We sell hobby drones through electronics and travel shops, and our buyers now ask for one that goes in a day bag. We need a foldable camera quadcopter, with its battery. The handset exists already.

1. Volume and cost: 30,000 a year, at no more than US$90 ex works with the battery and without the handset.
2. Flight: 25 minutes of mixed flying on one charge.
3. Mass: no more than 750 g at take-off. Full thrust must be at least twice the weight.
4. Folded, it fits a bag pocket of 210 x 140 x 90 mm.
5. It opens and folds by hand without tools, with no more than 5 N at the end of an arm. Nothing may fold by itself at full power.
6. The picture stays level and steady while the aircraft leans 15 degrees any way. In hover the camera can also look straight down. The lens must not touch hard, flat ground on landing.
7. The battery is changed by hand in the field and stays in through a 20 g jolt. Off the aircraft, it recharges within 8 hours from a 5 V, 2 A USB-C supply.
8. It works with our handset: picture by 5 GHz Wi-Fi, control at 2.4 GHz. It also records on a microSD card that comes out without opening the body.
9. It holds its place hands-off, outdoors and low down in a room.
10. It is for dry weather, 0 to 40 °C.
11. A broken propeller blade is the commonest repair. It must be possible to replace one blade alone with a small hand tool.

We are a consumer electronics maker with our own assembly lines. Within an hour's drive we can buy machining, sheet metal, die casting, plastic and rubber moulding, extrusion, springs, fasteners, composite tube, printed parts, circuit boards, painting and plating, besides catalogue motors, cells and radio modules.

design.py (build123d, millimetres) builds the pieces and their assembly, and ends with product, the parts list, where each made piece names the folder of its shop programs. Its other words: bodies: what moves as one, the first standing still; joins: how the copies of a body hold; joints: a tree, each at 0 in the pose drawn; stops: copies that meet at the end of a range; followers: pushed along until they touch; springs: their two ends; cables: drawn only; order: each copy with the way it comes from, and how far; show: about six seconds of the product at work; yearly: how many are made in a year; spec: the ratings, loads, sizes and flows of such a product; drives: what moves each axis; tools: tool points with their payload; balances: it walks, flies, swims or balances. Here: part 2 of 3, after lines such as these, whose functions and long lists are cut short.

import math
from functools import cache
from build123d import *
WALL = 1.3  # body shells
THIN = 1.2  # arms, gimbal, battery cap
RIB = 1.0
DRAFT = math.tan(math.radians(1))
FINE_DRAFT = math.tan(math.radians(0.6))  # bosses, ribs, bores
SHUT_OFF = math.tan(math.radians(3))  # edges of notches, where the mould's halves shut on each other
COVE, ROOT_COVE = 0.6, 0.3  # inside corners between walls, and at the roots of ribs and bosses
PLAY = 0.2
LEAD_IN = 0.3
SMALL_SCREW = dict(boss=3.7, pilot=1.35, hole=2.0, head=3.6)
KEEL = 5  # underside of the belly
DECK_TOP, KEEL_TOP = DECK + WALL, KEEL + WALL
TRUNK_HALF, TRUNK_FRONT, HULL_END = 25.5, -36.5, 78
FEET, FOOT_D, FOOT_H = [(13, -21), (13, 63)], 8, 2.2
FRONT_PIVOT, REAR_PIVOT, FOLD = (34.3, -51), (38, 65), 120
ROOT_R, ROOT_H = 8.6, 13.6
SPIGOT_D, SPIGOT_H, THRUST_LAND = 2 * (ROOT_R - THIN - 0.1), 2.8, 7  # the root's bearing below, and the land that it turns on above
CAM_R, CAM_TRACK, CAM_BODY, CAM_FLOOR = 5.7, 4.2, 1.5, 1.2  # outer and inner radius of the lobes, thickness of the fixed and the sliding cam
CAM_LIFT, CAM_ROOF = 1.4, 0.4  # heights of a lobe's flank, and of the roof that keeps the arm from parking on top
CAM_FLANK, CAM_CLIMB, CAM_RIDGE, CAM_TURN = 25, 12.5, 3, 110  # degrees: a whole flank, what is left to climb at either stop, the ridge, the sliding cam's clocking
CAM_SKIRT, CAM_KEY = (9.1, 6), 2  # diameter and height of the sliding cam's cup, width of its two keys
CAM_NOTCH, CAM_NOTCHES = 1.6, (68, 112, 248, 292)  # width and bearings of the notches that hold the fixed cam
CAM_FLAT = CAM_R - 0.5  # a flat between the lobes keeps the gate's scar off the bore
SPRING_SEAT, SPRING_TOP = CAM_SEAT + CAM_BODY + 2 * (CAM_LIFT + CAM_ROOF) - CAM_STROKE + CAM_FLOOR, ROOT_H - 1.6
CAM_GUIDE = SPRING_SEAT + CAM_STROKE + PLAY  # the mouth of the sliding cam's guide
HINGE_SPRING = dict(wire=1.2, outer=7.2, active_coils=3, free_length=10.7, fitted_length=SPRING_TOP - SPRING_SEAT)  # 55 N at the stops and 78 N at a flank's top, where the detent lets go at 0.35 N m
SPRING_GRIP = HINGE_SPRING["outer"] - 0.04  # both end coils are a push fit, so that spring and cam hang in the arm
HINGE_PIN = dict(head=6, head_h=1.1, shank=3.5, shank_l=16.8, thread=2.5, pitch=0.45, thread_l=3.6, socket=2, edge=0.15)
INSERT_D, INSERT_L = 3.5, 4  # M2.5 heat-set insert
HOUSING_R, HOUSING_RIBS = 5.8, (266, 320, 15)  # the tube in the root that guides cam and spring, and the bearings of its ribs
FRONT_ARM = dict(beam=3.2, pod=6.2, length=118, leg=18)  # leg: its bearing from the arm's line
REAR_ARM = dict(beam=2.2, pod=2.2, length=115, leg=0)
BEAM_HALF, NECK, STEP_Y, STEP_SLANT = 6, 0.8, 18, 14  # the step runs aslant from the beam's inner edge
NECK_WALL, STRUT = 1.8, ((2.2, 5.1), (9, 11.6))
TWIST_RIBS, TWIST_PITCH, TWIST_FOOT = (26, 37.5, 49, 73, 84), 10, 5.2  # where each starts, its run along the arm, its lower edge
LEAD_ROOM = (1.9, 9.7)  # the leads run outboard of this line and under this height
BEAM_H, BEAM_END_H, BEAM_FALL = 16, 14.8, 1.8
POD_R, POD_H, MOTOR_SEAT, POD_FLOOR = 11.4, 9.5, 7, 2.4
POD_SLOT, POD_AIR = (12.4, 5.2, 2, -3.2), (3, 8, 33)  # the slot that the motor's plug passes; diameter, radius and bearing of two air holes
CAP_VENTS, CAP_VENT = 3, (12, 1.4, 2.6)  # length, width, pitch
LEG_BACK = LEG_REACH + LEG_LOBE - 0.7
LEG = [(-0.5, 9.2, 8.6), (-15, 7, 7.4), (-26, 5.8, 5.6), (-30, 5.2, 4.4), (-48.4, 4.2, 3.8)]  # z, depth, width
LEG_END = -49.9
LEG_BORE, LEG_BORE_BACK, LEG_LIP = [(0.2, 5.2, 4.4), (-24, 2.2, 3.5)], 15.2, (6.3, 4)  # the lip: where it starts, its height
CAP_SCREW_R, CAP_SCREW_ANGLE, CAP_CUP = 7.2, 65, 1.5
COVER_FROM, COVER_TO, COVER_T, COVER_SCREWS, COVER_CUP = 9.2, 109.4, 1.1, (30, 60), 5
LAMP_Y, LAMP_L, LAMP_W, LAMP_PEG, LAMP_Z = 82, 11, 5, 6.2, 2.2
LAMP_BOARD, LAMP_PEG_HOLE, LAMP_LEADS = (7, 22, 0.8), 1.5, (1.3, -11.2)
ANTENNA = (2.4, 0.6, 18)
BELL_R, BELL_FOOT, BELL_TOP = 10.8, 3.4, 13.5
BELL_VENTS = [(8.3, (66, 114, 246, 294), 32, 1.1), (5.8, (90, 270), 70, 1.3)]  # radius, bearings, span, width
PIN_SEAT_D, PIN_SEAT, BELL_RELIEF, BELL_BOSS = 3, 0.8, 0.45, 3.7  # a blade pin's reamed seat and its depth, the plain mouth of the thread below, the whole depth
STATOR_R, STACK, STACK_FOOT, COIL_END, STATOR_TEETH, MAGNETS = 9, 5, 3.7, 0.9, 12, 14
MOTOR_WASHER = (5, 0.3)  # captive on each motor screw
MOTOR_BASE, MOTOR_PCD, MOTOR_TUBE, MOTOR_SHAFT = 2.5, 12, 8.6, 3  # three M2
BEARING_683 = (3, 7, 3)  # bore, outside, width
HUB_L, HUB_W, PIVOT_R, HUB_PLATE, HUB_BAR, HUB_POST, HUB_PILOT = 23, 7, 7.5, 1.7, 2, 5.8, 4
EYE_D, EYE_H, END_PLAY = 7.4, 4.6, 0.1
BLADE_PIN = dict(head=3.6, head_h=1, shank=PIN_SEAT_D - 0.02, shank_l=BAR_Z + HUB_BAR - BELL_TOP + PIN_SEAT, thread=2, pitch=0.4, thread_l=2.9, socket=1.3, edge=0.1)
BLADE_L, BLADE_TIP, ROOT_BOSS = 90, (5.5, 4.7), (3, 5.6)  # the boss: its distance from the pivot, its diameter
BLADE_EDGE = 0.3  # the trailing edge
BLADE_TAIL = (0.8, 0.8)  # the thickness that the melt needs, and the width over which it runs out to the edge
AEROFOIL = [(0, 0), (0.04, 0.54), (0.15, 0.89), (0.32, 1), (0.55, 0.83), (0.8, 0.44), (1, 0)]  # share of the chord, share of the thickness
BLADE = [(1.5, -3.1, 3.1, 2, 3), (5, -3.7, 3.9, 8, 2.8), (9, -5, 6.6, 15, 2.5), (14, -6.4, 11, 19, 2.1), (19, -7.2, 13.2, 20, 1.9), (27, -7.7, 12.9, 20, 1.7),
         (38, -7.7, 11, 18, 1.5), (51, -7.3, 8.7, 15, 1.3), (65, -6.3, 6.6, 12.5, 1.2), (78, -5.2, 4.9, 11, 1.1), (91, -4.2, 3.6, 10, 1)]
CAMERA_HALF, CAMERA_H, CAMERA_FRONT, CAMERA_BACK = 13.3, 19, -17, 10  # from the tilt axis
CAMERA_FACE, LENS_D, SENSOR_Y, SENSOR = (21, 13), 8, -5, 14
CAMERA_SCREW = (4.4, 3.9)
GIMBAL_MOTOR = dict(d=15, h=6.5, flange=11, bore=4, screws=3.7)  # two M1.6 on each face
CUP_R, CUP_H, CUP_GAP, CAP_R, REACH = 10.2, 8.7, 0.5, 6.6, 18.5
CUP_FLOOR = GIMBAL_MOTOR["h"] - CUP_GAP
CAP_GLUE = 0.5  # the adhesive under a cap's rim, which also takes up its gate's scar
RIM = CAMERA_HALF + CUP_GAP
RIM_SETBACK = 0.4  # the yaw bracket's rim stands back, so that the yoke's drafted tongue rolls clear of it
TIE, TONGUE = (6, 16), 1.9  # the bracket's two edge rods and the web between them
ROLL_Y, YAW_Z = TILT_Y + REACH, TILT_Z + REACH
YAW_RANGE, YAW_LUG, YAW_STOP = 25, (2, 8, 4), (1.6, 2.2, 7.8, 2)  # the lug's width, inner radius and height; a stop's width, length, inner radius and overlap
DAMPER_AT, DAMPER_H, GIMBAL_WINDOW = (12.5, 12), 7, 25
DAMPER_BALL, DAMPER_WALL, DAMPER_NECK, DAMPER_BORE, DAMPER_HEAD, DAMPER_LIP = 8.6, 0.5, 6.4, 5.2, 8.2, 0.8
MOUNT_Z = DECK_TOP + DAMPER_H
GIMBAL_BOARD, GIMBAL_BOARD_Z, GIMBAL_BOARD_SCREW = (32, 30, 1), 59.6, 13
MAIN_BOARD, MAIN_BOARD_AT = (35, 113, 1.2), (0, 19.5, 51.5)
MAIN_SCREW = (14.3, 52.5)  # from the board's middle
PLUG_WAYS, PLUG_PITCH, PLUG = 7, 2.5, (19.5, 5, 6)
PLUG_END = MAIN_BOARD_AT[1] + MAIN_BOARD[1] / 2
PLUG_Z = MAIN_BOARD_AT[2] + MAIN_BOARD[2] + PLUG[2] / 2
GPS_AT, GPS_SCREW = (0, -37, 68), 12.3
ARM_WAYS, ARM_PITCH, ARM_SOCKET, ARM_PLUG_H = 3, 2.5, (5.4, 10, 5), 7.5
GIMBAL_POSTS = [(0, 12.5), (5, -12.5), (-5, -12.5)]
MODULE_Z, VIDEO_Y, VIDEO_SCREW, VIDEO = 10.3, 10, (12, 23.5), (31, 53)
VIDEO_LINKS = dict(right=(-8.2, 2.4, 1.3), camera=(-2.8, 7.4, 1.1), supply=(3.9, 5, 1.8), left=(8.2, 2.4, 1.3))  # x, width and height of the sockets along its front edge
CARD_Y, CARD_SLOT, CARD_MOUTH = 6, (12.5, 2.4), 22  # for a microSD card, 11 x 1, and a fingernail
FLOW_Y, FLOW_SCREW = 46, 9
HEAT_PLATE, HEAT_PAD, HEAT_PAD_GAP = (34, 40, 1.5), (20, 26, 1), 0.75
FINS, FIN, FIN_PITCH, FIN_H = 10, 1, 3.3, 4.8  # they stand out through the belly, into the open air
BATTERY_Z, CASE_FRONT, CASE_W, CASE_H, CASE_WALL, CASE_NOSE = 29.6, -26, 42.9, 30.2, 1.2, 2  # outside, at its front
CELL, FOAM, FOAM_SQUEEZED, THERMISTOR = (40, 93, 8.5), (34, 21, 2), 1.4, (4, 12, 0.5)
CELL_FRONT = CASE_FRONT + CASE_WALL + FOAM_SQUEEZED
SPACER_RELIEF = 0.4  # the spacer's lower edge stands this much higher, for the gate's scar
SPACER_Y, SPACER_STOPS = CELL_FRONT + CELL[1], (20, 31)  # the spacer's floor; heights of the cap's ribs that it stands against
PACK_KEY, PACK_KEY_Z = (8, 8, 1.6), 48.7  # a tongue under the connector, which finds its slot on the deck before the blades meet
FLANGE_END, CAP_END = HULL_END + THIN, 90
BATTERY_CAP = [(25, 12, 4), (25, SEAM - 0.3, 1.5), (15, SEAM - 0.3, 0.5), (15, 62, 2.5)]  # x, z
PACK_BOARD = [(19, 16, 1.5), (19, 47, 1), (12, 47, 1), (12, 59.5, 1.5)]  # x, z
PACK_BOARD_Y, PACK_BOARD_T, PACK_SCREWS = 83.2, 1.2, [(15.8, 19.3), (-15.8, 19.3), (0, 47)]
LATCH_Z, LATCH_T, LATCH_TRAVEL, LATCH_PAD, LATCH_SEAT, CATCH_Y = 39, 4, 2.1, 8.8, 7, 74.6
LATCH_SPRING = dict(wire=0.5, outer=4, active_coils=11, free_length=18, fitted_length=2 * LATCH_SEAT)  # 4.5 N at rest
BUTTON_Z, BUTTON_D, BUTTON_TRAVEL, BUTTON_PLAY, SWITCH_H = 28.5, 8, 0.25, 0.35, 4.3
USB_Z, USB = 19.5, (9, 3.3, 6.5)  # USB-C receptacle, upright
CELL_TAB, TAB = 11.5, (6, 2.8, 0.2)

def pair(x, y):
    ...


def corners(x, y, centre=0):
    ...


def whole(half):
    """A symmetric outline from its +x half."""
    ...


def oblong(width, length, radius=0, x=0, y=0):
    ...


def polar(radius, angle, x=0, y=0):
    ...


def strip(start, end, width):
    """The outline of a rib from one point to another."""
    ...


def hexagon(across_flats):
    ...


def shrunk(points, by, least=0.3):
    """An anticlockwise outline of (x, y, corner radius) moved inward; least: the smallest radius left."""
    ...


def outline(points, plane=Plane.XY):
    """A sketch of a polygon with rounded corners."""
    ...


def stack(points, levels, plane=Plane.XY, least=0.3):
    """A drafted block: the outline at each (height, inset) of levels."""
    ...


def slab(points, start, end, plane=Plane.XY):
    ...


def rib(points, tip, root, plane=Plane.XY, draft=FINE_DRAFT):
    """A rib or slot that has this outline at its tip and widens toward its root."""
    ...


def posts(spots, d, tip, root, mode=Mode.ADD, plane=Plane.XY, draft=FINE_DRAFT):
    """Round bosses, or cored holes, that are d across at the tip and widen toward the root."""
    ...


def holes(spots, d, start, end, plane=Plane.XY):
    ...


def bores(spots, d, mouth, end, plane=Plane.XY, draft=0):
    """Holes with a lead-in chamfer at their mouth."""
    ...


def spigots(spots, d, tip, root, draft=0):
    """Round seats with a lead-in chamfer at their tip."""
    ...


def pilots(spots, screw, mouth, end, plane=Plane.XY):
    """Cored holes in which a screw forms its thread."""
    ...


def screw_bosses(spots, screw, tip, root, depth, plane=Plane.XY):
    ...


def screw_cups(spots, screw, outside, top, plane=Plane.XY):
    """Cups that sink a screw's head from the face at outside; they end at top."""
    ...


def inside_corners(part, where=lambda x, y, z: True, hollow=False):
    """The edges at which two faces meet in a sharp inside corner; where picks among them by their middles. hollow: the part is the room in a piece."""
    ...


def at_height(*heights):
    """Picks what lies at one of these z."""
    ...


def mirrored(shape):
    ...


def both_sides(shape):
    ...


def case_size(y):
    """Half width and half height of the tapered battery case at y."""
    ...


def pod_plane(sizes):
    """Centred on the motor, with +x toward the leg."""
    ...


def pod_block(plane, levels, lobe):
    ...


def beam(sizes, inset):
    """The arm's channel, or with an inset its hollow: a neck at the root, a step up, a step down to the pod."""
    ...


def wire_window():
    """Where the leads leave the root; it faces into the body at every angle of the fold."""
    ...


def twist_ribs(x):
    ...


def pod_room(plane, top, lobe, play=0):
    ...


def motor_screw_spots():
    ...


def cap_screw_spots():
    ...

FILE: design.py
def arm(sizes):
    """A channel that is open below, with the hinge's barrel at one end and the motor's pod at the other."""
    pod, lobe, x = pod_plane(sizes), bool(sizes["leg"]), sizes["beam"]
    under_floor = MOTOR_SEAT - POD_FLOOR
    from_motor = lambda x, y: math.dist((x, y), (sizes["pod"], sizes["length"]))
    with BuildPart() as barrel:  # the groove round the cam's housing
        posts([(0, 0)], 2 * (ROOT_R - THIN - SPRING_TOP * DRAFT), SPRING_TOP, -1, draft=DRAFT)
        fillet(barrel.edges().sort_by(Axis.Z)[-1], COVE)
        posts([(0, 0)], 2 * HOUSING_R - 0.2, CAM_GUIDE, ROOT_H, Mode.SUBTRACT)
        fillet(inside_corners(barrel.part, at_height(SPRING_TOP), hollow=True), ROOT_COVE)
    with BuildPart() as room:
        add(beam(sizes, THIN))
        # zigzag ribs against twist
        add(twist_ribs(x), mode=Mode.SUBTRACT)
        fillet(inside_corners(room.part, lambda x, y, z: TWIST_RIBS[0] - 1 < y < TWIST_RIBS[-1] + TWIST_PITCH + 1 and z > TWIST_FOOT + 0.1 and not at_height(LEAD_ROOM[1])(x, y, z), hollow=True), ROOT_COVE)
        add(barrel.part)
        with BuildPart():  # under the motor's seat, and up into the lobe
            add(pod_room(pod, POD_H - THIN, lobe))
            add(rib(oblong(2 * POD_R - 0.4, 2 * POD_R), under_floor, POD_H, pod), mode=Mode.SUBTRACT)
        posts([(0, 0)], 2 * HOUSING_R - 0.2, CAM_GUIDE, ROOT_H, Mode.SUBTRACT)
        for angle in HOUSING_RIBS:
            add(rib(oblong(2.9, NECK_WALL, 0, HOUSING_R + 1.1), SPIGOT_H + PLAY, ROOT_H, Plane.XY.rotated((0, 0, angle))), mode=Mode.SUBTRACT)
        # a strut behind the face that meets the open stop
        with BuildPart(mode=Mode.SUBTRACT):
            add(rib(strip(*STRUT, NECK_WALL), COVER_T + 0.2, ROOT_H))
            posts([(0, 0)], SPIGOT_D + 0.4, SPIGOT_H + PLAY, 0, Mode.SUBTRACT)
        # over the leads, a bridge ties the inner wall to the tube
        add(rib(strip((x - BEAM_HALF + 0.6, STEP_Y - 4), (x - BEAM_HALF + 0.6, 3.5), 2 * NECK_WALL), LEAD_ROOM[1], ROOT_H), mode=Mode.SUBTRACT)
        posts([(x, y) for y in COVER_SCREWS], SMALL_SCREW["boss"], COVER_CUP, BEAM_H, Mode.SUBTRACT)
        posts(cap_screw_spots(), SMALL_SCREW["boss"], CAP_CUP, MOTOR_SEAT, Mode.SUBTRACT, pod)
        # a post that holds the lamp's board down, and a pad over the cover's inner end
        posts([(x, TWIST_RIBS[3] + TWIST_PITCH / 2)], 2.4, LAMP_Z + LAMP_BOARD[2], BEAM_H, Mode.SUBTRACT)
        add(rib(oblong(2, 3, 0, x + BEAM_HALF - NECK - NECK_WALL, STEP_Y - 4), COVER_T, BEAM_H), mode=Mode.SUBTRACT)
    with BuildPart() as part:
        add(beam(sizes, 0))
        posts([(0, 0)], 2 * ROOT_R, 0, ROOT_H, draft=-DRAFT)
        posts([(0, 0)], THRUST_LAND, ROOT_H + PLAY, ROOT_H - PLAY)
        add(pod_block(pod, [(0, 0), (POD_H - 0.5, 0.15), (POD_H, 0.4)], lobe))
        add([room.part, wire_window()], mode=Mode.SUBTRACT)
        # coves under the pod's floor: along its wall, then round its bosses
        fillet(inside_corners(part.part, lambda x, y, z: from_motor(x, y) > POD_R - 2 and (y > sizes["length"] or at_height(under_floor)(x, y, z))), COVE)
        fillet(inside_corners(part.part, at_height(under_floor)), ROOT_COVE)
        # the hinge: room for the sliding cam, its guide with two keyways, the spring's seat, the pin's hole
        posts([(0, 0)], 2 * CAM_R + 0.3, CAM_GUIDE, 0, Mode.SUBTRACT)
        bores([(0, 0)], CAM_SKIRT[0] + 0.25, CAM_GUIDE, SPRING_TOP - 1, draft=FINE_DRAFT)
        add(stack(oblong(2 * CAM_R + 0.5, CAM_KEY + 0.15), [(CAM_GUIDE, -LEAD_IN), (CAM_GUIDE + 0.6, 0), (SPRING_TOP - 1, 0.06)], Plane.XY.rotated((0, 0, CAM_TURN))), mode=Mode.SUBTRACT)
        bores([(0, 0)], SPRING_GRIP, SPRING_TOP - 1, SPRING_TOP)
        bores([(0, 0)], HINGE_PIN["shank"] + 0.2, SPRING_TOP, ROOT_H + PLAY)
        pilots([(x, y) for y in COVER_SCREWS], SMALL_SCREW, COVER_CUP, COVER_CUP + 8)
        # the motor's seat, its three screws, its shaft's end, its wires and its cooling air
        posts([(0, 0)], 2 * (POD_R - 1.45), MOTOR_SEAT, POD_H + 0.1, Mode.SUBTRACT, pod)
        fillet(inside_corners(part.part, lambda x, y, z: from_motor(x, y) < POD_R and at_height(MOTOR_SEAT)(x, y, z)), ROOT_COVE)
        holes(motor_screw_spots(), 2.3, under_floor, MOTOR_SEAT, pod)
        holes([(0, 0)], 6, under_floor, MOTOR_SEAT, pod)
        add(slab(oblong(*POD_SLOT), under_floor - 0.1, MOTOR_SEAT + 0.1, pod), mode=Mode.SUBTRACT)
        holes([polar(POD_AIR[1], side * POD_AIR[2]) for side in (1, -1)], POD_AIR[0], under_floor, MOTOR_SEAT, pod)
        pilots(cap_screw_spots(), SMALL_SCREW, CAP_CUP, MOTOR_SEAT - 1.1, pod)
    return part.part


@cache
def make_front_left_arm():
    return arm(FRONT_ARM)


def make_front_right_arm():
    return mirrored(make_front_left_arm())


@cache
def make_rear_right_arm():
    return arm(REAR_ARM)


def make_rear_left_arm():
    return mirrored(make_rear_right_arm())


def make_arm_cover():
    half, neck = BEAM_HALF - THIN - 0.15, BEAM_HALF - NECK - NECK_WALL - 0.15
    with BuildPart() as cover:
        add(slab(whole([(neck, COVER_FROM, 1), (neck, STEP_Y + 5), (half, STEP_Y + 7), (half, COVER_TO, 1)]), 0, COVER_T))
        screw_cups([(0, y) for y in COVER_SCREWS], SMALL_SCREW, 0, COVER_CUP)
        add(slab(oblong(LAMP_W + 0.2, LAMP_L + 0.2, 2.1, 0, LAMP_Y), 0, COVER_T), mode=Mode.SUBTRACT)
    return cover.part


def pod_cap(lobe):
    with BuildPart() as cap:
        add(pod_block(Plane.XY, [(-WALL, 0.6), (-0.8, 0), (0, 0)], lobe))
        screw_cups(cap_screw_spots(), SMALL_SCREW, -WALL, CAP_CUP)
        with BuildSketch():  # the motor draws its air through these
            with GridLocations(0, CAP_VENT[2], 1, CAP_VENTS):
                SlotOverall(*CAP_VENT[:2])
        extrude(amount=-WALL, mode=Mode.SUBTRACT)
    return cap.part


def make_pod_cap():
    return pod_cap(False)


def leg_section(z, depth, width, back, radius):
    return oblong(depth, width, radius, back + z * FINE_DRAFT - depth / 2)


def make_front_leg():
    start, height = LEG_LIP
    sections = [(z, leg_section(z, depth, width, LEG_BACK, 0.42 * min(depth, width))) for z, depth, width in LEG]
    sections.append((LEG_END, shrunk(sections[-1][1], 0.8)))
    with BuildPart() as leg:
        add(pod_cap(True))
        loft([outline(points, Plane.XY.offset(z)) for z, points in sections], ruled=True)
        with BuildPart():  # a lip inside the pod's lobe takes side loads off the screws
            add(pod_room(Plane.XY, height, True, 0.1))
            add(pod_block(Plane.XY, [(-2, 2 * THIN + 0.1), (height + 1, 2 * THIN)], True), mode=Mode.SUBTRACT)
            add(stack(oblong(20, 24, 0, start + 10), [(-0.2, 0), (height + 1, 0.1)]), mode=Mode.INTERSECT)
        loft([outline(leg_section(*row, LEG_BORE_BACK, 0.9), Plane.XY.offset(row[0])) for row in LEG_BORE], ruled=True, mode=Mode.SUBTRACT)  # for the antenna
    return leg.part


def make_antenna():
    with BuildPart() as strip:
        Box(ANTENNA[1], ANTENNA[0], ANTENNA[2], align=(Align.MAX, Align.CENTER, Align.MIN))
    return strip.part


def make_lamp_lens():
    with BuildPart() as lens:
        add(stack(oblong(LAMP_W, LAMP_L, 2), [(-0.5, 0.5), (0, 0), (COVER_T, 0)]))
        add(slab(oblong(LAMP_BOARD[0], 2 * LAMP_PEG + 3, 1.5), COVER_T, LAMP_Z))
        add(slab(oblong(LAMP_W - 2.2, LAMP_L - 2.2, 0.9), 0.6, LAMP_Z), mode=Mode.SUBTRACT)
        posts([(0, LAMP_PEG), (0, -LAMP_PEG)], LAMP_PEG_HOLE - PLAY, LAMP_Z + LAMP_BOARD[2], LAMP_Z, draft=0)
    return lens.part


def lamp_board_outline():
    return oblong(*LAMP_BOARD[:2], 1, 0, LAMP_PEG + 2 - LAMP_BOARD[1] / 2)


def make_lamp_board():
    with BuildPart() as board:
        add(slab(lamp_board_outline(), 0, LAMP_BOARD[2]))
        holes([(0, LAMP_PEG), (0, -LAMP_PEG)], LAMP_PEG_HOLE, 0, LAMP_BOARD[2])
    return board.part


def cam_lobes(z):
    """Two lobes on a face at z. Folded and open, those of the two cams stand halfway down a flank and press the arm against its stop."""
    brow = (FOLD / 2 - CAM_CLIMB) / 2
    with BuildPart() as lobes:
        for middle in (0, 180):
            for rise, half in ((0, brow + CAM_FLANK), (CAM_LIFT, brow), (CAM_LIFT + CAM_ROOF, CAM_RIDGE / 2)):
                with BuildSketch(Plane.XY.offset(z + rise)):
                    Polygon(*[polar(radius, middle + side * half) for radius, side in ((2, -1), (2 * CAM_R, -1), (2 * CAM_R, 1), (2, 1))], align=None)
            loft(ruled=True)
        top = z + CAM_LIFT + CAM_ROOF + 0.2
        revolve(outline([(CAM_TRACK, z), (CAM_R - 0.05, z), (CAM_R - 0.1, top), (CAM_TRACK + 0.05, top)], Plane.XZ), Axis.Z, mode=Mode.INTERSECT)
    return lobes.part


def gate_flat():
    return slab(oblong(2 * CAM_R, 2, 0, 0, CAM_FLAT + 1), -1, CAM_BODY + 1)


def make_fixed_cam():
    with BuildPart() as cam:
        with BuildSketch():
            Circle(CAM_R)
            Circle((HINGE_PIN["shank"] + PLAY) / 2, mode=Mode.SUBTRACT)
            for angle in CAM_NOTCHES:
                Polygon(*strip(polar(CAM_TRACK, angle), polar(CAM_R + 1, angle), CAM_NOTCH), align=None, mode=Mode.SUBTRACT)
        extrude(amount=CAM_BODY)
        add(gate_flat(), mode=Mode.SUBTRACT)
        add(cam_lobes(CAM_BODY))
    return cam.part


def make_sliding_cam():
    """A cup for the spring, whose seat is z = 0. Its keys are in their ways while the spring is still free."""
    across, height = CAM_SKIRT
    with BuildPart() as cam:
        posts([(0, 0)], 2 * CAM_R, 0, CAM_FLOOR, draft=0)
        add(gate_flat(), mode=Mode.SUBTRACT)
        add(cam_lobes(CAM_FLOOR))
        posts([(0, 0)], across - 2 * height * FINE_DRAFT, -height, 0)
        add(rib(shrunk(oblong(2 * CAM_R - 0.2, CAM_KEY), height * FINE_DRAFT), -height, 0))
        posts([(0, 0)], HINGE_SPRING["outer"] + 0.1, -1, -height, Mode.SUBTRACT)
        holes([(0, 0)], SPRING_GRIP, -1, 0)
        holes([(0, 0)], HINGE_PIN["shank"] + PLAY, 0, CAM_FLOOR)
    return cam.part


def coil(sizes):
    with BuildPart() as spring:
        with BuildSketch():
            Circle(sizes["outer"] / 2)
            Circle(sizes["outer"] / 2 - sizes["wire"], mode=Mode.SUBTRACT)
        extrude(amount=sizes["fitted_length"])
    return spring.part


def make_hinge_spring():
    return coil(HINGE_SPRING)


def pin_profile(sizes, thread):
    """Radius and height round a shoulder screw whose head bears at z = 0; thread: the diameter of its tip."""
    head, shank, shoulder = sizes["head"] / 2, sizes["shank"] / 2, -sizes["shank_l"]
    tip, neck = shoulder - sizes["thread_l"], (sizes["thread"] - 0.65 * sizes["pitch"]) / 2
    run_out = [(thread / 2, shoulder - sizes["pitch"]), (neck, shoulder - sizes["pitch"])] if thread > 2 * neck + 0.01 else []
    return [(0, tip), (neck - 0.2, tip), (thread / 2, tip + 0.35), *run_out, (neck, shoulder), (shank - sizes["edge"], shoulder), (shank, shoulder + LEAD_IN), (shank, 0), (head, 0), (head, sizes["head_h"] - 0.3), (head - 0.3, sizes["head_h"]), (0, sizes["head_h"])]


def socket_depth(sizes):
    return 0.75 * sizes["socket"]


def shoulder_pin(sizes):
    with BuildPart() as pin:
        revolve(outline(pin_profile(sizes, sizes["thread"]), Plane.XZ), Axis.Z)
        add(slab(hexagon(sizes["socket"]), sizes["head_h"] - socket_depth(sizes), sizes["head_h"]), mode=Mode.SUBTRACT)
    return pin.part


def make_hinge_pin():
    return shoulder_pin(HINGE_PIN)


def make_blade_pin():
    """Its shank fits hub bar, hub plate and the bell's seat, so that it is borne on both sides of the blade and its thread is only pulled."""
    return shoulder_pin(BLADE_PIN)


def ring(outer, inner, start, end):
    with BuildPart() as part:
        posts([(0, 0)], outer, start, end, draft=0)
        holes([(0, 0)], inner, start, end)
    return part.part


def make_insert():
    return ring(INSERT_D, HINGE_PIN["thread"], -INSERT_L, 0)


# ---------------------------------------------------------------- motors and propellers


def make_motor_base():
    with BuildPart() as base:
        with BuildSketch():
            Circle(MOTOR_TUBE / 2 + 0.3)
            with PolarLocations(MOTOR_PCD / 4, 3):
                SlotCenterToCenter(MOTOR_PCD / 2, 4)
        extrude(amount=MOTOR_BASE)
        posts([(0, 0)], MOTOR_TUBE, MOTOR_BASE, BELL_TOP - 2.8, draft=0)
        holes(motor_screw_spots(), 2, 0, MOTOR_BASE + 0.1)
        holes([(0, 0)], BEARING_683[1] - 1, 0, BELL_TOP)
        for z in bearing_levels():
            holes([(0, 0)], BEARING_683[1], z, z + BEARING_683[2])
    return base.part


def bearing_levels():
    return 0, BELL_TOP - 2.8 - BEARING_683[2]


def make_motor_bearing():
    bore, outside, width = BEARING_683
    with BuildPart() as bearing:
        add(ring(outside, bore, 0, width))
        add([ring(outside - 1.2, bore + 1.3, z, z + 0.3) for z in (0, width - 0.3)], mode=Mode.SUBTRACT)
    return bearing.part


def make_motor_stator():
    with BuildPart() as stator:
        with BuildSketch(Plane.XY.offset(STACK_FOOT)):
            Circle(STATOR_R)
            Circle(STATOR_R - 0.6, mode=Mode.SUBTRACT)
            with PolarLocations(STATOR_R, STATOR_TEETH, 180 / STATOR_TEETH):
                Rectangle(2, 1, mode=Mode.SUBTRACT)
            Circle(MOTOR_TUBE / 2 + 0.8)
            with PolarLocations(STATOR_R - 2.3, STATOR_TEETH):
                Rectangle(3.8, 1.2)
            Circle(MOTOR_TUBE / 2, mode=Mode.SUBTRACT)
        extrude(amount=STACK)
    return stator.part


def make_motor_windings():
    with BuildPart() as coils:
        with PolarLocations(STATOR_R - 2.2, STATOR_TEETH):
            with Locations((0, 0, STACK_FOOT + STACK / 2)):
                Box(2.8, 2.6, STACK + 2 * COIL_END)
                Box(3, 1.2, STACK, mode=Mode.SUBTRACT)
        add(ring(2 * STATOR_R - 3, 2 * STATOR_R - 4.4, STACK_FOOT - COIL_END, STACK_FOOT - 0.3))
    return coils.part


def make_motor_bell():
    under = BELL_TOP - 1.3
    with BuildPart() as bell:
        revolve(outline([(0, -1), (2.5, -1), (2.5, -0.15), (MOTOR_SHAFT / 2 - 0.02, -0.15), (MOTOR_SHAFT / 2 - 0.02, BELL_TOP - 2.7), (2.1, BELL_TOP - 2.7), (2.6, under),
                         (BELL_R - 0.6, under), (BELL_R - 0.6, BELL_FOOT), (BELL_R, BELL_FOOT), (BELL_R, BELL_TOP - 1), (BELL_R - 1, BELL_TOP),
                         (HUB_PILOT / 2, BELL_TOP), (HUB_PILOT / 2, BELL_TOP + 1.5 - LEAD_IN), (HUB_PILOT / 2 - LEAD_IN, BELL_TOP + 1.5), (0, BELL_TOP + 1.5)], Plane.XZ), Axis.Z)
        with PolarLocations(STATOR_R + 0.75, MAGNETS), Locations((0, 0, STACK_FOOT + STACK / 2)):
            Box(1.1, 3.4, STACK + 0.6)
        posts(pair(PIVOT_R, 0), 3.8, BELL_TOP - BELL_BOSS, under, draft=0)
        with BuildSketch(Plane.XY.offset(under)):
            for radius, middles, span, width in BELL_VENTS:
                for middle in middles:
                    SlotArc(Edge.make_circle(radius, start_angle=middle - span / 2, end_angle=middle + span / 2), width)
        extrude(amount=BELL_TOP, mode=Mode.SUBTRACT)
        holes(pair(PIVOT_R, 0), BLADE_PIN["thread"], BELL_TOP - BELL_BOSS, BELL_TOP)
        holes(pair(PIVOT_R, 0), BLADE_PIN["thread"] + 0.05, BELL_TOP - PIN_SEAT - BELL_RELIEF, BELL_TOP)
        holes(pair(PIVOT_R, 0), PIN_SEAT_D, BELL_TOP - PIN_SEAT, BELL_TOP)
        holes([(0, 0)], 2, BELL_TOP - 3.5, BELL_TOP + 1.5)
    return bell.part


def make_hub_plate():
    with BuildPart() as plate:
        with BuildSketch():
            SlotOverall(HUB_L, HUB_W)
            Circle(HUB_W / 2 + 0.8)
        extrude(amount=HUB_PLATE)
        holes([(0, 0)], HUB_PILOT + 0.15, 0, HUB_PLATE)
        bores(pair(PIVOT_R, 0), PIN_SEAT_D, HUB_PLATE, 0)
    return plate.part


def make_hub_bar():
    rim = 0.6
    with BuildPart() as bar:
        with BuildSketch():
            SlotOverall(HUB_L, HUB_W)
        extrude(amount=HUB_BAR + rim)
        with BuildSketch(Plane.XY.offset(HUB_BAR)):
            SlotOverall(HUB_L - 1.6, HUB_W - 1.6)
            Rectangle(2 * PIVOT_R, 0.8, mode=Mode.SUBTRACT)
            with Locations(*pair(PIVOT_R, 0)):
                Circle(BLADE_PIN["head"] / 2 + 0.2)
        extrude(amount=rim, mode=Mode.SUBTRACT)
        posts([(0, 0)], HUB_POST, -EYE_H - 2 * END_PLAY, 0)
        holes([(0, 0)], 4.3, HUB_BAR - 0.6, HUB_BAR + rim)
        posts([(0, 0)], 2.2, HUB_BAR, -EYE_H - 1, Mode.SUBTRACT)
        holes(pair(PIVOT_R, 0), PIN_SEAT_D, 0, HUB_BAR)
    return bar.part


def camber(row, share):
    """Chordwise place and height of a blade's middle line; share runs from 0 at the leading edge to 1."""
    s, lead, trail, pitch, _ = row
    across = lead + (trail - lead) * share
    return across, -across * math.tan(math.radians(pitch)) + min(s / 14, 1) * 0.045 * (trail - lead) * (4 * share * (1 - share) - 0.9)


@cache
def make_cw_blade():
    """Along +x from its pivot, leading edge toward -y."""
    round_nose = [(side, share, full) for side, rows in ((-1, AEROFOIL[:0:-1]), (1, AEROFOIL)) for share, full in rows]
    with BuildPart() as blade:
        for row in BLADE:
            tail, body = max(BLADE_TAIL[0], row[4] - 1.8), 1 - BLADE_TAIL[1] / (row[2] - row[1])
            points = [Vector(camber(row, share * body)) + (0, side * (tail * share + (row[4] - tail / 3) * full) / 2) for side, share, full in round_nose]
            edge = [Vector(camber(row, 1)) + (0, side * (BLADE_EDGE + tail - BLADE_TAIL[0]) / 2) for side in (1, -1)]
            with BuildSketch(Plane.YZ.offset(row[0])):
                with BuildLine():
                    add(Edge.make_spline(points, parameters=[side * math.sqrt(share) for side, share, _ in round_nose]))
                    Polyline(points[-1], *edge, points[0])
                make_face()
        loft()
        with BuildSketch(Plane.XY.offset(-5)):  # the round tip
            with Locations((BLADE_L, 0)):
                Rectangle(2 * BLADE_TIP[0] - 1, 14)
            with Locations((BLADE_L - BLADE_TIP[0], -0.3)):
                Ellipse(*BLADE_TIP, mode=Mode.SUBTRACT)
        extrude(amount=10, mode=Mode.SUBTRACT)
        for end in (-EYE_H / 2, EYE_H / 2):
            posts([(0, 0)], EYE_D, end, 0)
        posts([(ROOT_BOSS[0], 0)], ROOT_BOSS[1], EYE_H / 2 - 0.2, 0.5)
        bores([(0, 0)], PIN_SEAT_D + 0.15, EYE_H / 2, -EYE_H / 2)
    return blade.part


def make_ccw_blade():
    with BuildPart() as blade:
        add(make_cw_blade())
        mirror(about=Plane.XZ, mode=Mode.REPLACE)
    return blade.part


# ---------------------------------------------------------------- gimbal


def cheek_outline():
    back, half = REACH + 0.4, TIE[0] + 2.9
    return [(CUP_R, -CUP_R, CUP_R - 0.1), (CUP_R, 2, 20), (half, back, 2.8), (-half, back, 2.8), (-CUP_R, 2, 20), (-CUP_R, -CUP_R, CUP_R - 0.1)]


def cheek_hollow(floor):
    inside = CUP_R - THIN - 0.15
    return rib([(inside, -inside, inside - 0.1), (inside, 2, 20), (inside - 0.9, 12.8, 1), (TIE[0] - 2.9, 12.8, 1), (TIE[0] - 2.9, REACH - 2.4, 0.5), (2.9 - TIE[0], REACH - 2.4, 0.5), (2.9 - TIE[0], 12.8, 1), (0.9 - inside, 12.8, 1), (-inside, 2, 20), (-inside, -inside, inside - 0.1)], floor, -1)


def cheek(rim=0):
    """A shallow cup round a gimbal motor or bearing, open toward -z, with a recess for its cap. rim: the height of its open edge."""
    with BuildPart() as cup:
        add(stack(cheek_outline(), [(rim, 0), (CUP_H - 1, 0.14), (CUP_H, 1)]))
        add(cheek_hollow(CUP_FLOOR), mode=Mode.SUBTRACT)
        bores([(0, 0)], 2 * CAP_R, CUP_H, CUP_FLOOR + THIN)
        posts(pair(*TIE), SMALL_SCREW["head"], rim + THIN, CUP_H + 1, Mode.SUBTRACT)
    return cup.part


def tongue_plane():
    """The seat of the next motor's output flange; its normal points away from the bracket."""
    return Plane(origin=(0, REACH, -RIM), x_dir=(0, 0, 1), z_dir=(0, 1, 0))


def cable_way():
    """A slot in the cup's floor that leads the cables from the hollow shaft, under the cap's rim."""
    return slab(oblong(GIMBAL_MOTOR["bore"], 13.5, 1.6, 0, 6.75 - GIMBAL_MOTOR["bore"] / 2), CUP_FLOOR - 0.1, CUP_FLOOR + THIN + 0.3)


def bracket(tip, rim=0):
    """Carries one motor in its cup and hangs by its tongue on the motor before."""
    motor, seat = GIMBAL_MOTOR, tongue_plane()
    with BuildPart() as part:
        add(cheek(rim))
        add(rib([(TIE[0], REACH - TONGUE), (TIE[0], REACH + 0.08), (-TIE[0], REACH + 0.08), (-TIE[0], REACH - TONGUE)], tip, rim + 0.2))
        holes(pair(motor["screws"], 0), 1.8, CUP_FLOOR, CUP_H)
        add(cable_way(), mode=Mode.SUBTRACT)
        holes([(0, 0)], motor["flange"] + 0.2, 0, 1, seat)
        holes(pair(motor["screws"], 0), 1.8, -3, 0, seat)
        holes([(0, 0)], motor["bore"], -3, 0, seat)
    return part.part


def make_gimbal_bracket():
    """The roll yoke; two rods along its tongue take the idler cheek's screws."""
    with BuildPart() as yoke:
        add(bracket(-2 * RIM))
        screw_bosses(pair(*TIE), SMALL_SCREW, -2 * RIM, 0.2, 8)
    return yoke.part


def make_yaw_bracket():
    """Its tongue ends at the yaw motor and has only short gussets below, so that the rolled camera passes; the lug on top meets the yaw stops."""
    width, radius, height = YAW_LUG
    under = REACH - TONGUE
    with BuildPart() as arm:
        add(bracket(-RIM - GIMBAL_MOTOR["flange"] / 2 - 1.3, RIM_SETBACK))
        for x in (TIE[0] - 0.8, 0.8 - TIE[0]):
            loft([outline(oblong(across, depth + 1, 0, x, under + (1 - depth) / 2), Plane.XY.offset(z)) for z, across, depth in ((RIM_SETBACK + 0.2, 1.5, 3), (2 - RIM, THIN, 0))], ruled=True)
        add(rib(oblong(width, height + 1, 0, 0, REACH + (height - 1) / 2), radius - RIM, RIM_SETBACK))
    return arm.part


def make_idler_cheek():
    _, outside, width = BEARING_683
    with BuildPart() as idler:
        add(cheek())
        posts([(0, 0)], outside + 2.6, 0.4, CUP_FLOOR)
        bores([(0, 0)], outside + 0.1, 0.4, 0.4 + width)
        holes([(0, 0)], outside - 1.4, 0.4 + width, CUP_FLOOR)
        holes(pair(*TIE), SMALL_SCREW["hole"], 0, THIN)
    return idler.part


def make_gimbal_cap():
    top, inside = 1.4 + THIN - CAP_GLUE, CAP_R - 1.15
    with BuildPart() as cap:
        revolve(outline([(inside, 0), (CAP_R - 0.05, 0), (CAP_R - 0.05, top - 0.5), (CAP_R - 0.55, top), (5.2, top), (5, top + 0.3), (4.4, top + 0.3), (4.2, top), (1.3, top), (1, top + 0.3), (0, top + 0.3), (0, top - THIN), (inside, top - THIN)], Plane.XZ), Axis.Z)
    return cap.part


def make_gimbal_rotor():
    """The output half of a hollow-shaft gimbal motor; its flange is at z = 0."""
    motor = GIMBAL_MOTOR
    with BuildPart() as rotor:
        add(ring(motor["flange"], motor["bore"], 0, 0.6))
        add(ring(motor["d"], motor["bore"], 0.6, motor["h"] / 2 - 0.05))
        holes(pair(motor["screws"], 0), 1.6, 0, motor["h"] / 2)
    return rotor.part


def make_gimbal_stator():
    motor = GIMBAL_MOTOR
    with BuildPart() as stator:
        add(ring(motor["d"], motor["bore"], motor["h"] / 2 + 0.05, motor["h"]))
        holes(pair(motor["screws"], 0), 1.6, motor["h"] / 2, motor["h"])
    return stator.part


def make_idler_inner_ring():
    return ring(4.3, BEARING_683[0], 0, BEARING_683[2])


def make_idler_outer_ring():
    with BuildPart() as outer:
        add(ring(BEARING_683[1], 5.8, 0, BEARING_683[2]))
        add(ring(5.8, 4.4, 0.3, BEARING_683[2] - 0.3))
    return outer.part

def camera_block(inset):
    """Half the camera's housing along +z; x is the way that it looks back, y is up."""
    half, face = CAMERA_H / 2, CAMERA_FACE[1] / 2 + 0.8
    side = lambda front, face: [(CAMERA_BACK, -half, 5), (CAMERA_BACK, half, 5), (CAMERA_FRONT + 6, half, 3), (front, face, 1.5), (front, -face, 1.5), (CAMERA_FRONT + 6, -half, 3)]
    levels = [(-bool(inset), CAMERA_FRONT, face, 0), (CAMERA_FACE[0] / 2 + 0.3 - inset / 2, CAMERA_FRONT, face, 0.12), (CAMERA_HALF - inset, CAMERA_FRONT + 2.4, face + 0.3, 1.2)]
    with BuildPart() as form:
        loft([outline(shrunk(side(front, high), by + inset, least=1 if inset else 0.3), Plane.XY.offset(z)) for z, front, high, by in levels], ruled=True)
    return form.part


def lens_opening():
    with BuildPart() as opening:
        posts([(0, 0)], LENS_D + 0.04, CAMERA_FRONT - 15, CAMERA_FRONT + 2, plane=Plane.YZ, draft=0)
    return opening.part


def camera_screw_spots():
    return [(CAMERA_SCREW[0], side * CAMERA_SCREW[1]) for side in (1, -1)]


def camera_half():
    with BuildPart() as half:
        add(camera_block(0))
        add(camera_block(THIN), mode=Mode.SUBTRACT)
        fillet(inside_corners(half.part), COVE)
        add(lens_opening(), mode=Mode.SUBTRACT)
        # the sensor's board is gripped between one rib ahead and two behind, and stands on a fourth
        for side, y, length in ((-1, 0, 4), (1, 5.6, 3.6), (1, -5.6, 3.6)):
            add(stack(oblong(RIB, length, 0, SENSOR_Y + side * (RIB + 0.01), y), [(SENSOR / 2 - 1.2, PLAY), (SENSOR / 2 - 0.8, 0), (CAMERA_HALF - RIB, -0.06)]))
        add(rib(oblong(2, RIB, 0, SENSOR_Y), SENSOR / 2 + 0.02, CAMERA_HALF - RIB))
        for y in (SENSOR / 2 + 0.82, -SENSOR / 2 - 0.82):
            add(rib(oblong(2.6, 1.6, 0, SENSOR_Y, y), SENSOR / 2 - 0.5, CAMERA_HALF - RIB))
    return half.part


def make_camera_drive_half():
    with BuildPart() as half:
        add(camera_half())
        screw_bosses(camera_screw_spots(), SMALL_SCREW, 0, CAMERA_HALF - RIB, 10)
        holes([(0, side * GIMBAL_MOTOR["screws"]) for side in (1, -1)], 1.8, CAMERA_HALF - THIN, CAMERA_HALF)
        holes([(0, 0)], GIMBAL_MOTOR["bore"], CAMERA_HALF - THIN, CAMERA_HALF)
    return half.part


def make_camera_idler_half():
    with BuildPart() as half:
        add(camera_half())
        screw_cups(camera_screw_spots(), SMALL_SCREW, CAMERA_HALF, 0)
        posts([(0, 0)], 4.2, RIM + 0.4, CAMERA_HALF, draft=0.3)
        fillet(inside_corners(half.part, lambda x, y, z: x > SENSOR_Y + 2 and z > CAMERA_HALF - THIN - 0.1), ROOT_COVE)
        spigots([(0, 0)], BEARING_683[0] - 0.1, RIM + 0.4 + BEARING_683[2], RIM + 0.4)
    return half.part


def make_camera_window():
    with BuildPart() as window:
        add(stack(oblong(*CAMERA_FACE, 4), [(0, 0), (1, 0), (1.4, 0.3)]))
        add(stack(oblong(*CAMERA_FACE, 4), [(1.05, 1.5), (1.4, 1.2)]), mode=Mode.SUBTRACT)
    return window.part


def make_camera_module():
    """Sensor board, lens holder and M8 lens, looking along +z. Behind: the gyro, its flat cable's socket and the video's micro-coaxial one."""
    with BuildPart() as module:
        Box(SENSOR, SENSOR, 1)
        add([slab(oblong(*size, 0, *at), -1.5, 0) for size, at in (((3, 3), (-3.5, 0)), ((3.5, 5), (0.5, 3.8)), ((2.5, 7), (1, -2.8)))])
        add(slab(oblong(11, 11, 1), 0.5, 4.5))
        posts([(0, 0)], LENS_D, 4.5, SENSOR_Y - CAMERA_FRONT - 0.3, draft=0)
        holes([(0, 0)], LENS_D - 2.5, SENSOR_Y - CAMERA_FRONT - 0.9, SENSOR_Y - CAMERA_FRONT)
    return module.part


def make_damper_plate():
    """Rides on the four dampers; the yaw motor hangs under its well, and the two yaw stops beside the motor."""
    well, margin = YAW_Z + GIMBAL_MOTOR["h"] - MOUNT_Z, DAMPER_HEAD / 2 + 0.6
    width, length, radius, overlap = YAW_STOP
    stop = oblong(width, length, 0, -(YAW_LUG[0] + width) / 2 - 0.03, radius + length / 2)
    with BuildPart() as plate:
        add(slab(oblong(2 * (DAMPER_AT[0] + margin), 2 * (DAMPER_AT[1] + margin), margin), 0, WALL))
        posts([(0, 0)], GIMBAL_MOTOR["d"] + 1, well, 0, draft=DRAFT)
        posts([(0, 0)], GIMBAL_MOTOR["d"] + 1 - 2 * THIN, well + THIN, WALL, Mode.SUBTRACT, draft=DRAFT)
        fillet(inside_corners(plate.part), COVE)
        add(both_sides(rib(stop, YAW_Z + YAW_LUG[2] - overlap - MOUNT_Z, 0.2, Plane.XY.rotated((0, 0, YAW_RANGE)))))
        holes([(0, side * GIMBAL_MOTOR["screws"]) for side in (1, -1)], 1.8, well, well + THIN)
        holes([(0, 0)], GIMBAL_MOTOR["bore"], well, well + THIN)
        holes(corners(*DAMPER_AT), DAMPER_NECK, 0, WALL)
        screw_bosses(pair(GIMBAL_BOARD_SCREW, 0), SMALL_SCREW, GIMBAL_BOARD_Z - MOUNT_Z, RIB, 4.4)
        posts(GIMBAL_POSTS, 2.2, GIMBAL_BOARD_Z - MOUNT_Z, RIB)
        fillet(inside_corners(plate.part, at_height(WALL)), ROOT_COVE)
    return plate.part


def damper_body(neck, ball, end):
    """A ball between two necks, whose outline runs on through the (radius, distance from the ball's seat) of end."""
    with BuildPart() as body:
        with BuildSketch(Plane.XZ):
            with BuildLine():
                arc = ThreePointArc((neck / 2, DAMPER_LIP), (ball / 2, DAMPER_H / 2), (neck / 2, DAMPER_H - DAMPER_LIP))
                Polyline(arc @ 1, *[(r, DAMPER_H + z) for r, z in end], *[(r, -z) for r, z in reversed(end)], arc @ 0)
            make_face()
        revolve(axis=Axis.Z)
    return body.part


def damper_hollow():
    return damper_body(DAMPER_BORE, DAMPER_BALL - 2 * DAMPER_WALL, [(DAMPER_BORE / 2, DAMPER_H), (0, DAMPER_H)])


def make_damper():
    """A thin-walled ball of 30 Shore A with a groove at each end; z = 0 is the deck's top. On four the gimbal bounces at 45 Hz, under half the rotors' speed in hover."""
    neck, head = DAMPER_NECK / 2, DAMPER_HEAD / 2
    end = [(head - 0.3, 0.2 - DAMPER_LIP), (head, -0.3), (head, 0), (neck, 0), (neck, WALL), (head, WALL), (head, WALL + 0.4), (neck, WALL + 1.2), (0, WALL + 1.2)]
    with BuildPart() as damper:
        add(damper_body(DAMPER_NECK + 0.2, DAMPER_BALL, end))
        add(damper_hollow(), mode=Mode.SUBTRACT)
    return damper.part


# ---------------------------------------------------------------- boards and modules


def board(points, thickness, screws):
    with BuildPart() as bare:
        add(slab(points, 0, thickness))
        holes(screws, SMALL_SCREW["hole"], 0, thickness)
    return bare.part


def make_main_board():
    return board(oblong(*MAIN_BOARD[:2], 2), MAIN_BOARD[2], corners(*MAIN_SCREW))


def make_gimbal_board():
    return board(oblong(*GIMBAL_BOARD[:2], 2), GIMBAL_BOARD[2], pair(GIMBAL_BOARD_SCREW, 0))


def make_pack_board():
    return board(whole(PACK_BOARD), PACK_BOARD_T, PACK_SCREWS)


def blade_places():
    return [(k - (PLUG_WAYS - 1) / 2) * PLUG_PITCH for k in range(PLUG_WAYS)]


def make_battery_plug():
    """Seven blades: three plus, one data, three minus. The origin is the middle of its mating face."""
    with BuildPart() as plug:
        Box(*PLUG, align=(Align.CENTER, Align.MAX, Align.CENTER))
        blade = slab(whole([(0.3, 0), (0.3, 3.8), (0.1, 4.6)]), -2, 2)
        add([Pos(x, 0) * blade for x in blade_places()])
    return plug.part


def make_battery_socket():
    """Each slot is a sprung fork behind a funnel, which takes a blade that arrives 0.8 aside."""
    with BuildPart() as socket:
        with Locations((0, 0.3, 0)):
            Box(PLUG[0], PACK_BOARD_Y - PACK_BOARD_T - PLUG_END - 0.3, PLUG[2], align=(Align.CENTER, Align.MIN, Align.CENTER))
        slot = slab(whole([(0.95, 0.3), (0.55, 1.1), (0.55, 1.8), (0.3, 2.6), (0.55, 3.4), (0.55, 5)]), -2.5, 2.5)
        add([Pos(x, 0) * slot for x in blade_places()], mode=Mode.SUBTRACT)
    return socket.part


def make_arm_socket():
    width, length, height = ARM_SOCKET
    with BuildPart() as socket:
        add(slab(oblong(width, length), 0, height))
        add([slab(oblong(width - 1.4, length - 1.4), 1, height), slab(oblong(2, 2.2, 0, width / 2, 2), 1, height)], mode=Mode.SUBTRACT)
    return socket.part


def make_arm_plug():
    """The motor's three wires, with a key on one side. It passes the slots in the pod's floor and in the deck."""
    width, length, height = ARM_SOCKET
    with BuildPart() as plug:
        add(slab(oblong(width - 1.36, length - 1.36), 1, ARM_PLUG_H))
        add(slab(oblong(1, 2, 0, width / 2 - 0.6, 2), 1, ARM_PLUG_H))
        holes([(0, (k - (ARM_WAYS - 1) / 2) * ARM_PITCH) for k in range(ARM_WAYS)], 1.6, ARM_PLUG_H - 1, ARM_PLUG_H)
    return plug.part


def make_gps_module():
    with BuildPart() as module:
        add(board(oblong(2 * GPS_SCREW + 5, 24, 2), 1, pair(GPS_SCREW, 0)))
        add(slab(oblong(18, 18, 2), 1, 5))  # ceramic patch
        posts([(0, 1.5)], 2, 5, 5.5, draft=0)
        add(slab(oblong(16, 13, 0.5, 0, -3), -2.2, 0))  # receiver's shield
        add(slab(oblong(8, 4, 0, 0, 9), -3, 0))  # six-pin socket
    return module.part


def make_video_board():
    with BuildPart() as module:
        add(board(oblong(*VIDEO, 2), 1, corners(*VIDEO_SCREW)))
        add(slab(oblong(HEAT_PAD[0] + 1, HEAT_PAD[1] + 1, 0.5), KEEL_TOP + HEAT_PLATE[2] + HEAT_PAD_GAP - MODULE_Z, 0))  # shield over radio and encoder
        add(slab(oblong(14, CARD_SLOT[0] + 2, 1, CARD_MOUTH - 7.4, CARD_Y - VIDEO_Y), 0, 1))
        add(slab(oblong(14, CARD_SLOT[0] + 1, 0.5, CARD_MOUTH - 7, CARD_Y - VIDEO_Y), 1, 2.7))  # microSD socket
        for x, width, height in VIDEO_LINKS.values():  # two U.FL for the antennas, the camera's micro-coaxial socket, the keyed four-way supply
            add(slab(oblong(width, 3, 0, x, 2.5 - VIDEO[1] / 2), 1, 1 + height))
        add(slab(oblong(7, 3.5, 0, 0, VIDEO[1] / 2 - 3), 1, 2.5))  # flow camera's connector
        add(slab(oblong(8, 8, 0, -7, 3), 1, 2))
    return module.part


def make_flow_camera():
    with BuildPart() as module:
        add(board(oblong(2 * FLOW_SCREW + 5, 13, 1.5), 1, pair(FLOW_SCREW, 0)))
        add(slab(oblong(8.5, 8.5, 0.5), -2.6, 0))
        posts([(0, 0)], 6.4, -2.6, KEEL + 0.4 - MODULE_Z, draft=0)
        add(slab(oblong(7, 3, 0, 0, -4.5), 1, 2.4))
    return module.part


def heat_plate_section():
    """x and z round the extrusion: its back, then its fins from +x to -x."""
    half, thickness = HEAT_PLATE[0] / 2, HEAT_PLATE[2]
    places = [((FINS - 1) / 2 - k) * FIN_PITCH for k in range(FINS)]
    fins = [(x + side * FIN / 2, z) for x in places for side, z in ((1, 0), (1, -FIN_H), (-1, -FIN_H), (-1, 0))]
    return [(-half, 0), (-half, thickness), (half, thickness), (half, 0), *fins]


def make_heat_plate():
    """Its edges lie on the belly's floor, where the video module holds it down through the pad."""
    with BuildPart() as plate:
        extrude(outline(heat_plate_section(), Plane.XZ), amount=HEAT_PLATE[1] / 2, both=True)
    return plate.part


def make_heat_pad():
    return slab(oblong(*HEAT_PAD[:2], 1), 0, HEAT_PAD[2])


def make_foot():
    with BuildPart() as foot:
        posts([(0, 0)], FOOT_D - 1, -FOOT_H, 0, draft=0.5 / FOOT_H)
    return foot.part


# ---------------------------------------------------------------- battery

TAIL = Plane(origin=(0, 0, 0), x_dir=(-1, 0, 0), z_dir=(0, 1, 0))  # seen from behind: its normal is +y, its y is up


def case_block(inset):
    end = FLANGE_END + bool(inset)
    chamfer = CASE_NOSE - 0.6 * inset
    levels = [(CASE_FRONT + inset, chamfer), (CASE_FRONT + inset + chamfer, 0), (end, 0)]
    return stack(oblong(CASE_W, CASE_H, 2, 0, BATTERY_Z), [(y, inset + by - (y - CASE_FRONT) * FINE_DRAFT) for y, by in levels], TAIL)


def latch_slots():
    """Room for the latches' arms in the case's sides and flange."""
    return both_sides(rib(oblong(6.6, LATCH_T + 0.4, 0, CELL[0] / 2 + 3, LATCH_Z), CATCH_Y - 4.2, FLANGE_END + 1, TAIL, SHUT_OFF))


@cache
def make_battery_case():
    with BuildPart() as case:
        add(case_block(0))
        add(slab(whole(BATTERY_CAP), HULL_END, FLANGE_END, TAIL))
        width, length, thickness = PACK_KEY
        loft([outline(oblong(width - by, thickness - by / 4, 0, 0, PACK_KEY_Z), TAIL.offset(HULL_END - y)) for y, by in ((0, -0.04), (length - 2.5, 0.1), (length, 2.4))], ruled=True)
        # a step that locates the cap for welding
        add(slab(oblong(20, RIB, 0, 0, BATTERY_CAP[-1][1] - THIN - 0.6), FLANGE_END, FLANGE_END + 1, TAIL))
        add(both_sides(slab(oblong(RIB, 5, 0, BATTERY_CAP[-1][0] - THIN - 0.6, PLUG_Z), FLANGE_END, FLANGE_END + 1, TAIL)))
        add([case_block(CASE_WALL), *latch_slots()], mode=Mode.SUBTRACT)
        add(slab(oblong(PLUG[0] + 0.4, PLUG[2] + 0.4, 0, 0, PLUG_Z), HULL_END, FLANGE_END, TAIL), mode=Mode.SUBTRACT)
    return case.part


def latch_notches():
    return both_sides(rib(oblong(4, LATCH_PAD + 0.3, 0, BATTERY_CAP[0][0], LATCH_Z), CAP_END - THIN, FLANGE_END - 1, TAIL, SHUT_OFF))


def cap_block(inset):
    if inset:
        return stack(whole(BATTERY_CAP), [(FLANGE_END - 1, inset), (CAP_END - inset, inset + 0.1)], TAIL, least=1)
    return stack(whole(BATTERY_CAP), [(FLANGE_END, 0), (CAP_END - 0.6, 0.1), (CAP_END, 0.6)], TAIL)


@cache
def make_battery_cap():
    floor = CAP_END - THIN
    with BuildPart() as cap:
        add(cap_block(0))
        add(cap_block(THIN), mode=Mode.SUBTRACT)
        fillet(inside_corners(cap.part), COVE)
        screw_bosses(PACK_SCREWS, SMALL_SCREW, PACK_BOARD_Y, floor + 0.1, 5, TAIL)
        for z in SPACER_STOPS:
            add(both_sides(rib(oblong(5, THIN, 0, PACK_BOARD[0][0] + 2.9, z), FLANGE_END, floor + 0.1, TAIL)))
        # the latches' channel, with a stop for each at the end of its stroke
        for side in (1, -1):
            add(rib(oblong(36, RIB, 0, 0, LATCH_Z + side * (LATCH_T / 2 + 0.7)), PACK_BOARD_Y, floor + 0.1, TAIL))
        fillet(inside_corners(cap.part, lambda x, y, z: abs(x) > PACK_BOARD[0][0] or y > floor - 0.1), ROOT_COVE)
        add(latch_notches(), mode=Mode.SUBTRACT)
        add(both_sides(slab(oblong(RIB, LATCH_T + 1, 0, LATCH_SEAT - LATCH_TRAVEL - RIB / 2, LATCH_Z), floor - 0.7, floor + 0.1, TAIL)))
        holes([(0, BUTTON_Z)], BUTTON_D + 0.3, floor, CAP_END, TAIL)
        add(slab(oblong(USB[0] + 0.4, USB[1] + 0.4, 1.7, 0, USB_Z), floor, CAP_END, TAIL), mode=Mode.SUBTRACT)
    return cap.part


def latch_outline():
    wall, back = BATTERY_CAP[0][0] - THIN - 0.15, CAP_END - THIN - 0.15
    inner, front, middle = wall - 1.6, PACK_BOARD_Y + 0.15, PACK_BOARD_Y + 2.3
    return [(inner, CATCH_Y - 3.6), (wall - 0.3, CATCH_Y - 3.6), (wall + 1.7, CATCH_Y - 0.7), (wall + 1.7, CATCH_Y), (wall, CATCH_Y), (wall, back), (LATCH_SEAT, back),
            (LATCH_SEAT, middle + 0.8), (LATCH_SEAT - 2, middle + 0.8), (LATCH_SEAT - 2, middle - 0.8), (LATCH_SEAT, middle - 0.8), (LATCH_SEAT, front), (inner, front)]


def make_battery_latch():
    """A slider with a finger pad, a hook that catches the hull's wall, and a tongue for the spring."""
    wall, back = BATTERY_CAP[0][0] - THIN - 0.15, CAP_END - THIN - 0.15
    length, middle = back - FLANGE_END - 0.2, (back + FLANGE_END + 0.2) / 2
    taper = lambda height: [(-height / 2, height * FINE_DRAFT / 2), (0, 0), (height / 2, height * FINE_DRAFT / 2)]
    with BuildPart() as latch:
        add(slab(latch_outline(), -LATCH_T / 2, LATCH_T / 2))
        chamfer(latch.edges().filter_by(Axis.X).group_by(Axis.Y)[-1], LEAD_IN)  # clears the roots of the cap's ribs
        for z in (0.8, -0.8 - LATCH_T):
            add(slab(oblong(3, 3, 0, LATCH_SEAT - 1.5, PACK_BOARD_Y + 2.3), z, z + LATCH_T), mode=Mode.SUBTRACT)
        add(stack(oblong(4, length, 0.6, wall + 1.6, middle), taper(LATCH_PAD)))
        add(stack(oblong(1.2, length - 1, 0, wall - 0.6, middle), taper(LATCH_PAD + 2.4)))
    return latch.part


def make_latch_spring():
    return coil(LATCH_SPRING)


def stack_place():
    """The front lower edge of the cells, which are bonded to the case's floor. Over them 2.3 to 4.3 are free for swelling."""
    return Pos(0, CELL_FRONT, BATTERY_Z - case_size(CELL_FRONT)[1] + CASE_WALL) * Rot(X=-math.degrees(math.atan(FINE_DRAFT)))


def tab_level(k):
    return (stack_place() * Pos(0, CELL[1], (k + 0.5) * CELL[2])).position.Z


def make_cell():
    """From its front end along +y, with two tabs behind."""
    with BuildPart() as cell:
        add(slab(oblong(CELL[0], CELL[2], 1.5), 0, CELL[1], TAIL))
        add([slab(oblong(TAB[0], TAB[2], 0, x), CELL[1], CELL[1] + TAB[1], TAIL) for x in (CELL_TAB, -CELL_TAB)])
    return cell.part


def make_cell_spacer():
    """A bulkhead that the tabs pass through. Its wall stands against the cap's ribs, and shuts the latches' slots off from the cells."""
    x, z = (size - CASE_WALL - 0.15 for size in case_size(SPACER_Y))
    floor, pocket, under_latch = SPACER_Y + THIN, CELL[0] / 2 - 0.4, LATCH_Z - LATCH_T / 2 - 0.5
    wall = whole([(x - 0.1, BATTERY_Z - z + SPACER_RELIEF + 0.1, 1.8), (x - 0.1, under_latch), (pocket, under_latch), (pocket, BATTERY_Z + z - 0.1, 1)])
    with BuildPart() as spacer:
        add(slab(oblong(2 * x, 2 * z - SPACER_RELIEF, 1.8, 0, BATTERY_Z + SPACER_RELIEF / 2), SPACER_Y - 0.1, floor, TAIL))
        add(stack_place() * slab(oblong(CELL[0] + PLAY, 2 * CASE_H + 4), CELL[1] - 1, CELL[1], TAIL), mode=Mode.SUBTRACT)
        add(rib(wall, FLANGE_END, floor, TAIL))
        add(rib(shrunk(wall, RIB + 0.1, least=1), floor + PLAY, FLANGE_END, TAIL), mode=Mode.SUBTRACT)
        fillet(inside_corners(spacer.part, lambda x, y, z: abs(y - floor - PLAY) < 0.01), COVE)
        slits = [oblong(TAB[0] + 1, 1.4, 0.5, side * CELL_TAB, tab_level(k)) for k in range(3) for side in (1, -1)]
        add([slab(slit, SPACER_Y - 1, floor + 1, TAIL) for slit in (*slits, oblong(3, 1.6, 0.5, 0, tab_level(2.6)))], mode=Mode.SUBTRACT)
    return spacer.part


def make_thermistor():
    return slab(oblong(*THERMISTOR[:2], 1), 0, THERMISTOR[2])


def make_cell_foam():
    return slab(oblong(*FOAM[:2], 2), 0, FOAM[2])


def make_power_button():
    """Clear, so that the charge lamps shine through it; z = 0 lies on the switch."""
    outside = CAP_END - PACK_BOARD_Y - SWITCH_H
    flange = outside - THIN - BUTTON_PLAY
    with BuildPart() as button:
        revolve(outline([(0, 0), (BUTTON_D / 2 + 1, 0), (BUTTON_D / 2 + 1, flange), (BUTTON_D / 2, flange), (BUTTON_D / 2, outside + 0.2), (BUTTON_D / 2 - 0.4, outside + 0.5), (0, outside + 0.5)], Plane.XZ), Axis.Z)
    return button.part


def make_switch_body():
    with BuildPart() as body:
        add(slab(oblong(6, 6), 0, 3.5))
        holes([(0, 0)], 3.6, 2.5 - BUTTON_TRAVEL, 3.5)
        with Locations(*[(x, y, 0.15) for x, y in corners(3.7, 2.25)]):
            Box(1.6, 0.7, 0.3)
    return body.part


def make_switch_plunger():
    with BuildPart() as plunger:
        posts([(0, 0)], 3.5, 2.5, SWITCH_H, draft=0)
    return plunger.part


def make_charging_socket():
    with BuildPart() as socket:
        add(slab(oblong(*USB[:2], 1.6), 0, USB[2]))
        add(slab(oblong(8.34, 2.56, 1.25), 0.8, USB[2]), mode=Mode.SUBTRACT)  # USB-C mouth
        add(slab(oblong(6.69, 0.7), 0.8, USB[2] - 1))
    return socket.part


# ---------------------------------------------------------------- screws


def pan_screw(d, length, head, height, pointed):
    point = (0.1 * d, 0.8 * d) if pointed else (0.38 * d, 0.12 * d)
    with BuildPart() as screw:
        revolve(outline([(0, -length), (point[0], -length), (d / 2, point[1] - length), (d / 2, 0), (head / 2, 0), (head / 2, 0.5 * height), (0.33 * head, height), (0, height)], Plane.XZ), Axis.Z)
        with Locations((0, 0, height)):
            Box(0.5 * head, 0.12 * head, height, mode=Mode.SUBTRACT)
            Box(0.12 * head, 0.5 * head, height, mode=Mode.SUBTRACT)
    return screw.part


def make_shell_screw():
    return pan_screw(2, 6, 3.8, 1.66, True)


def make_small_screw():
    return pan_screw(1.7, 5, 3.2, 1.41, True)


def make_motor_screw():
    """M2 x 5 with a captive washer, which bears at z = 0."""
    across, thickness = MOTOR_WASHER
    with BuildPart() as screw:
        add(Pos(Z=thickness) * pan_screw(2, 5, 4, 1.6, False))
        posts([(0, 0)], across, 0, thickness, draft=0)
    return screw.part
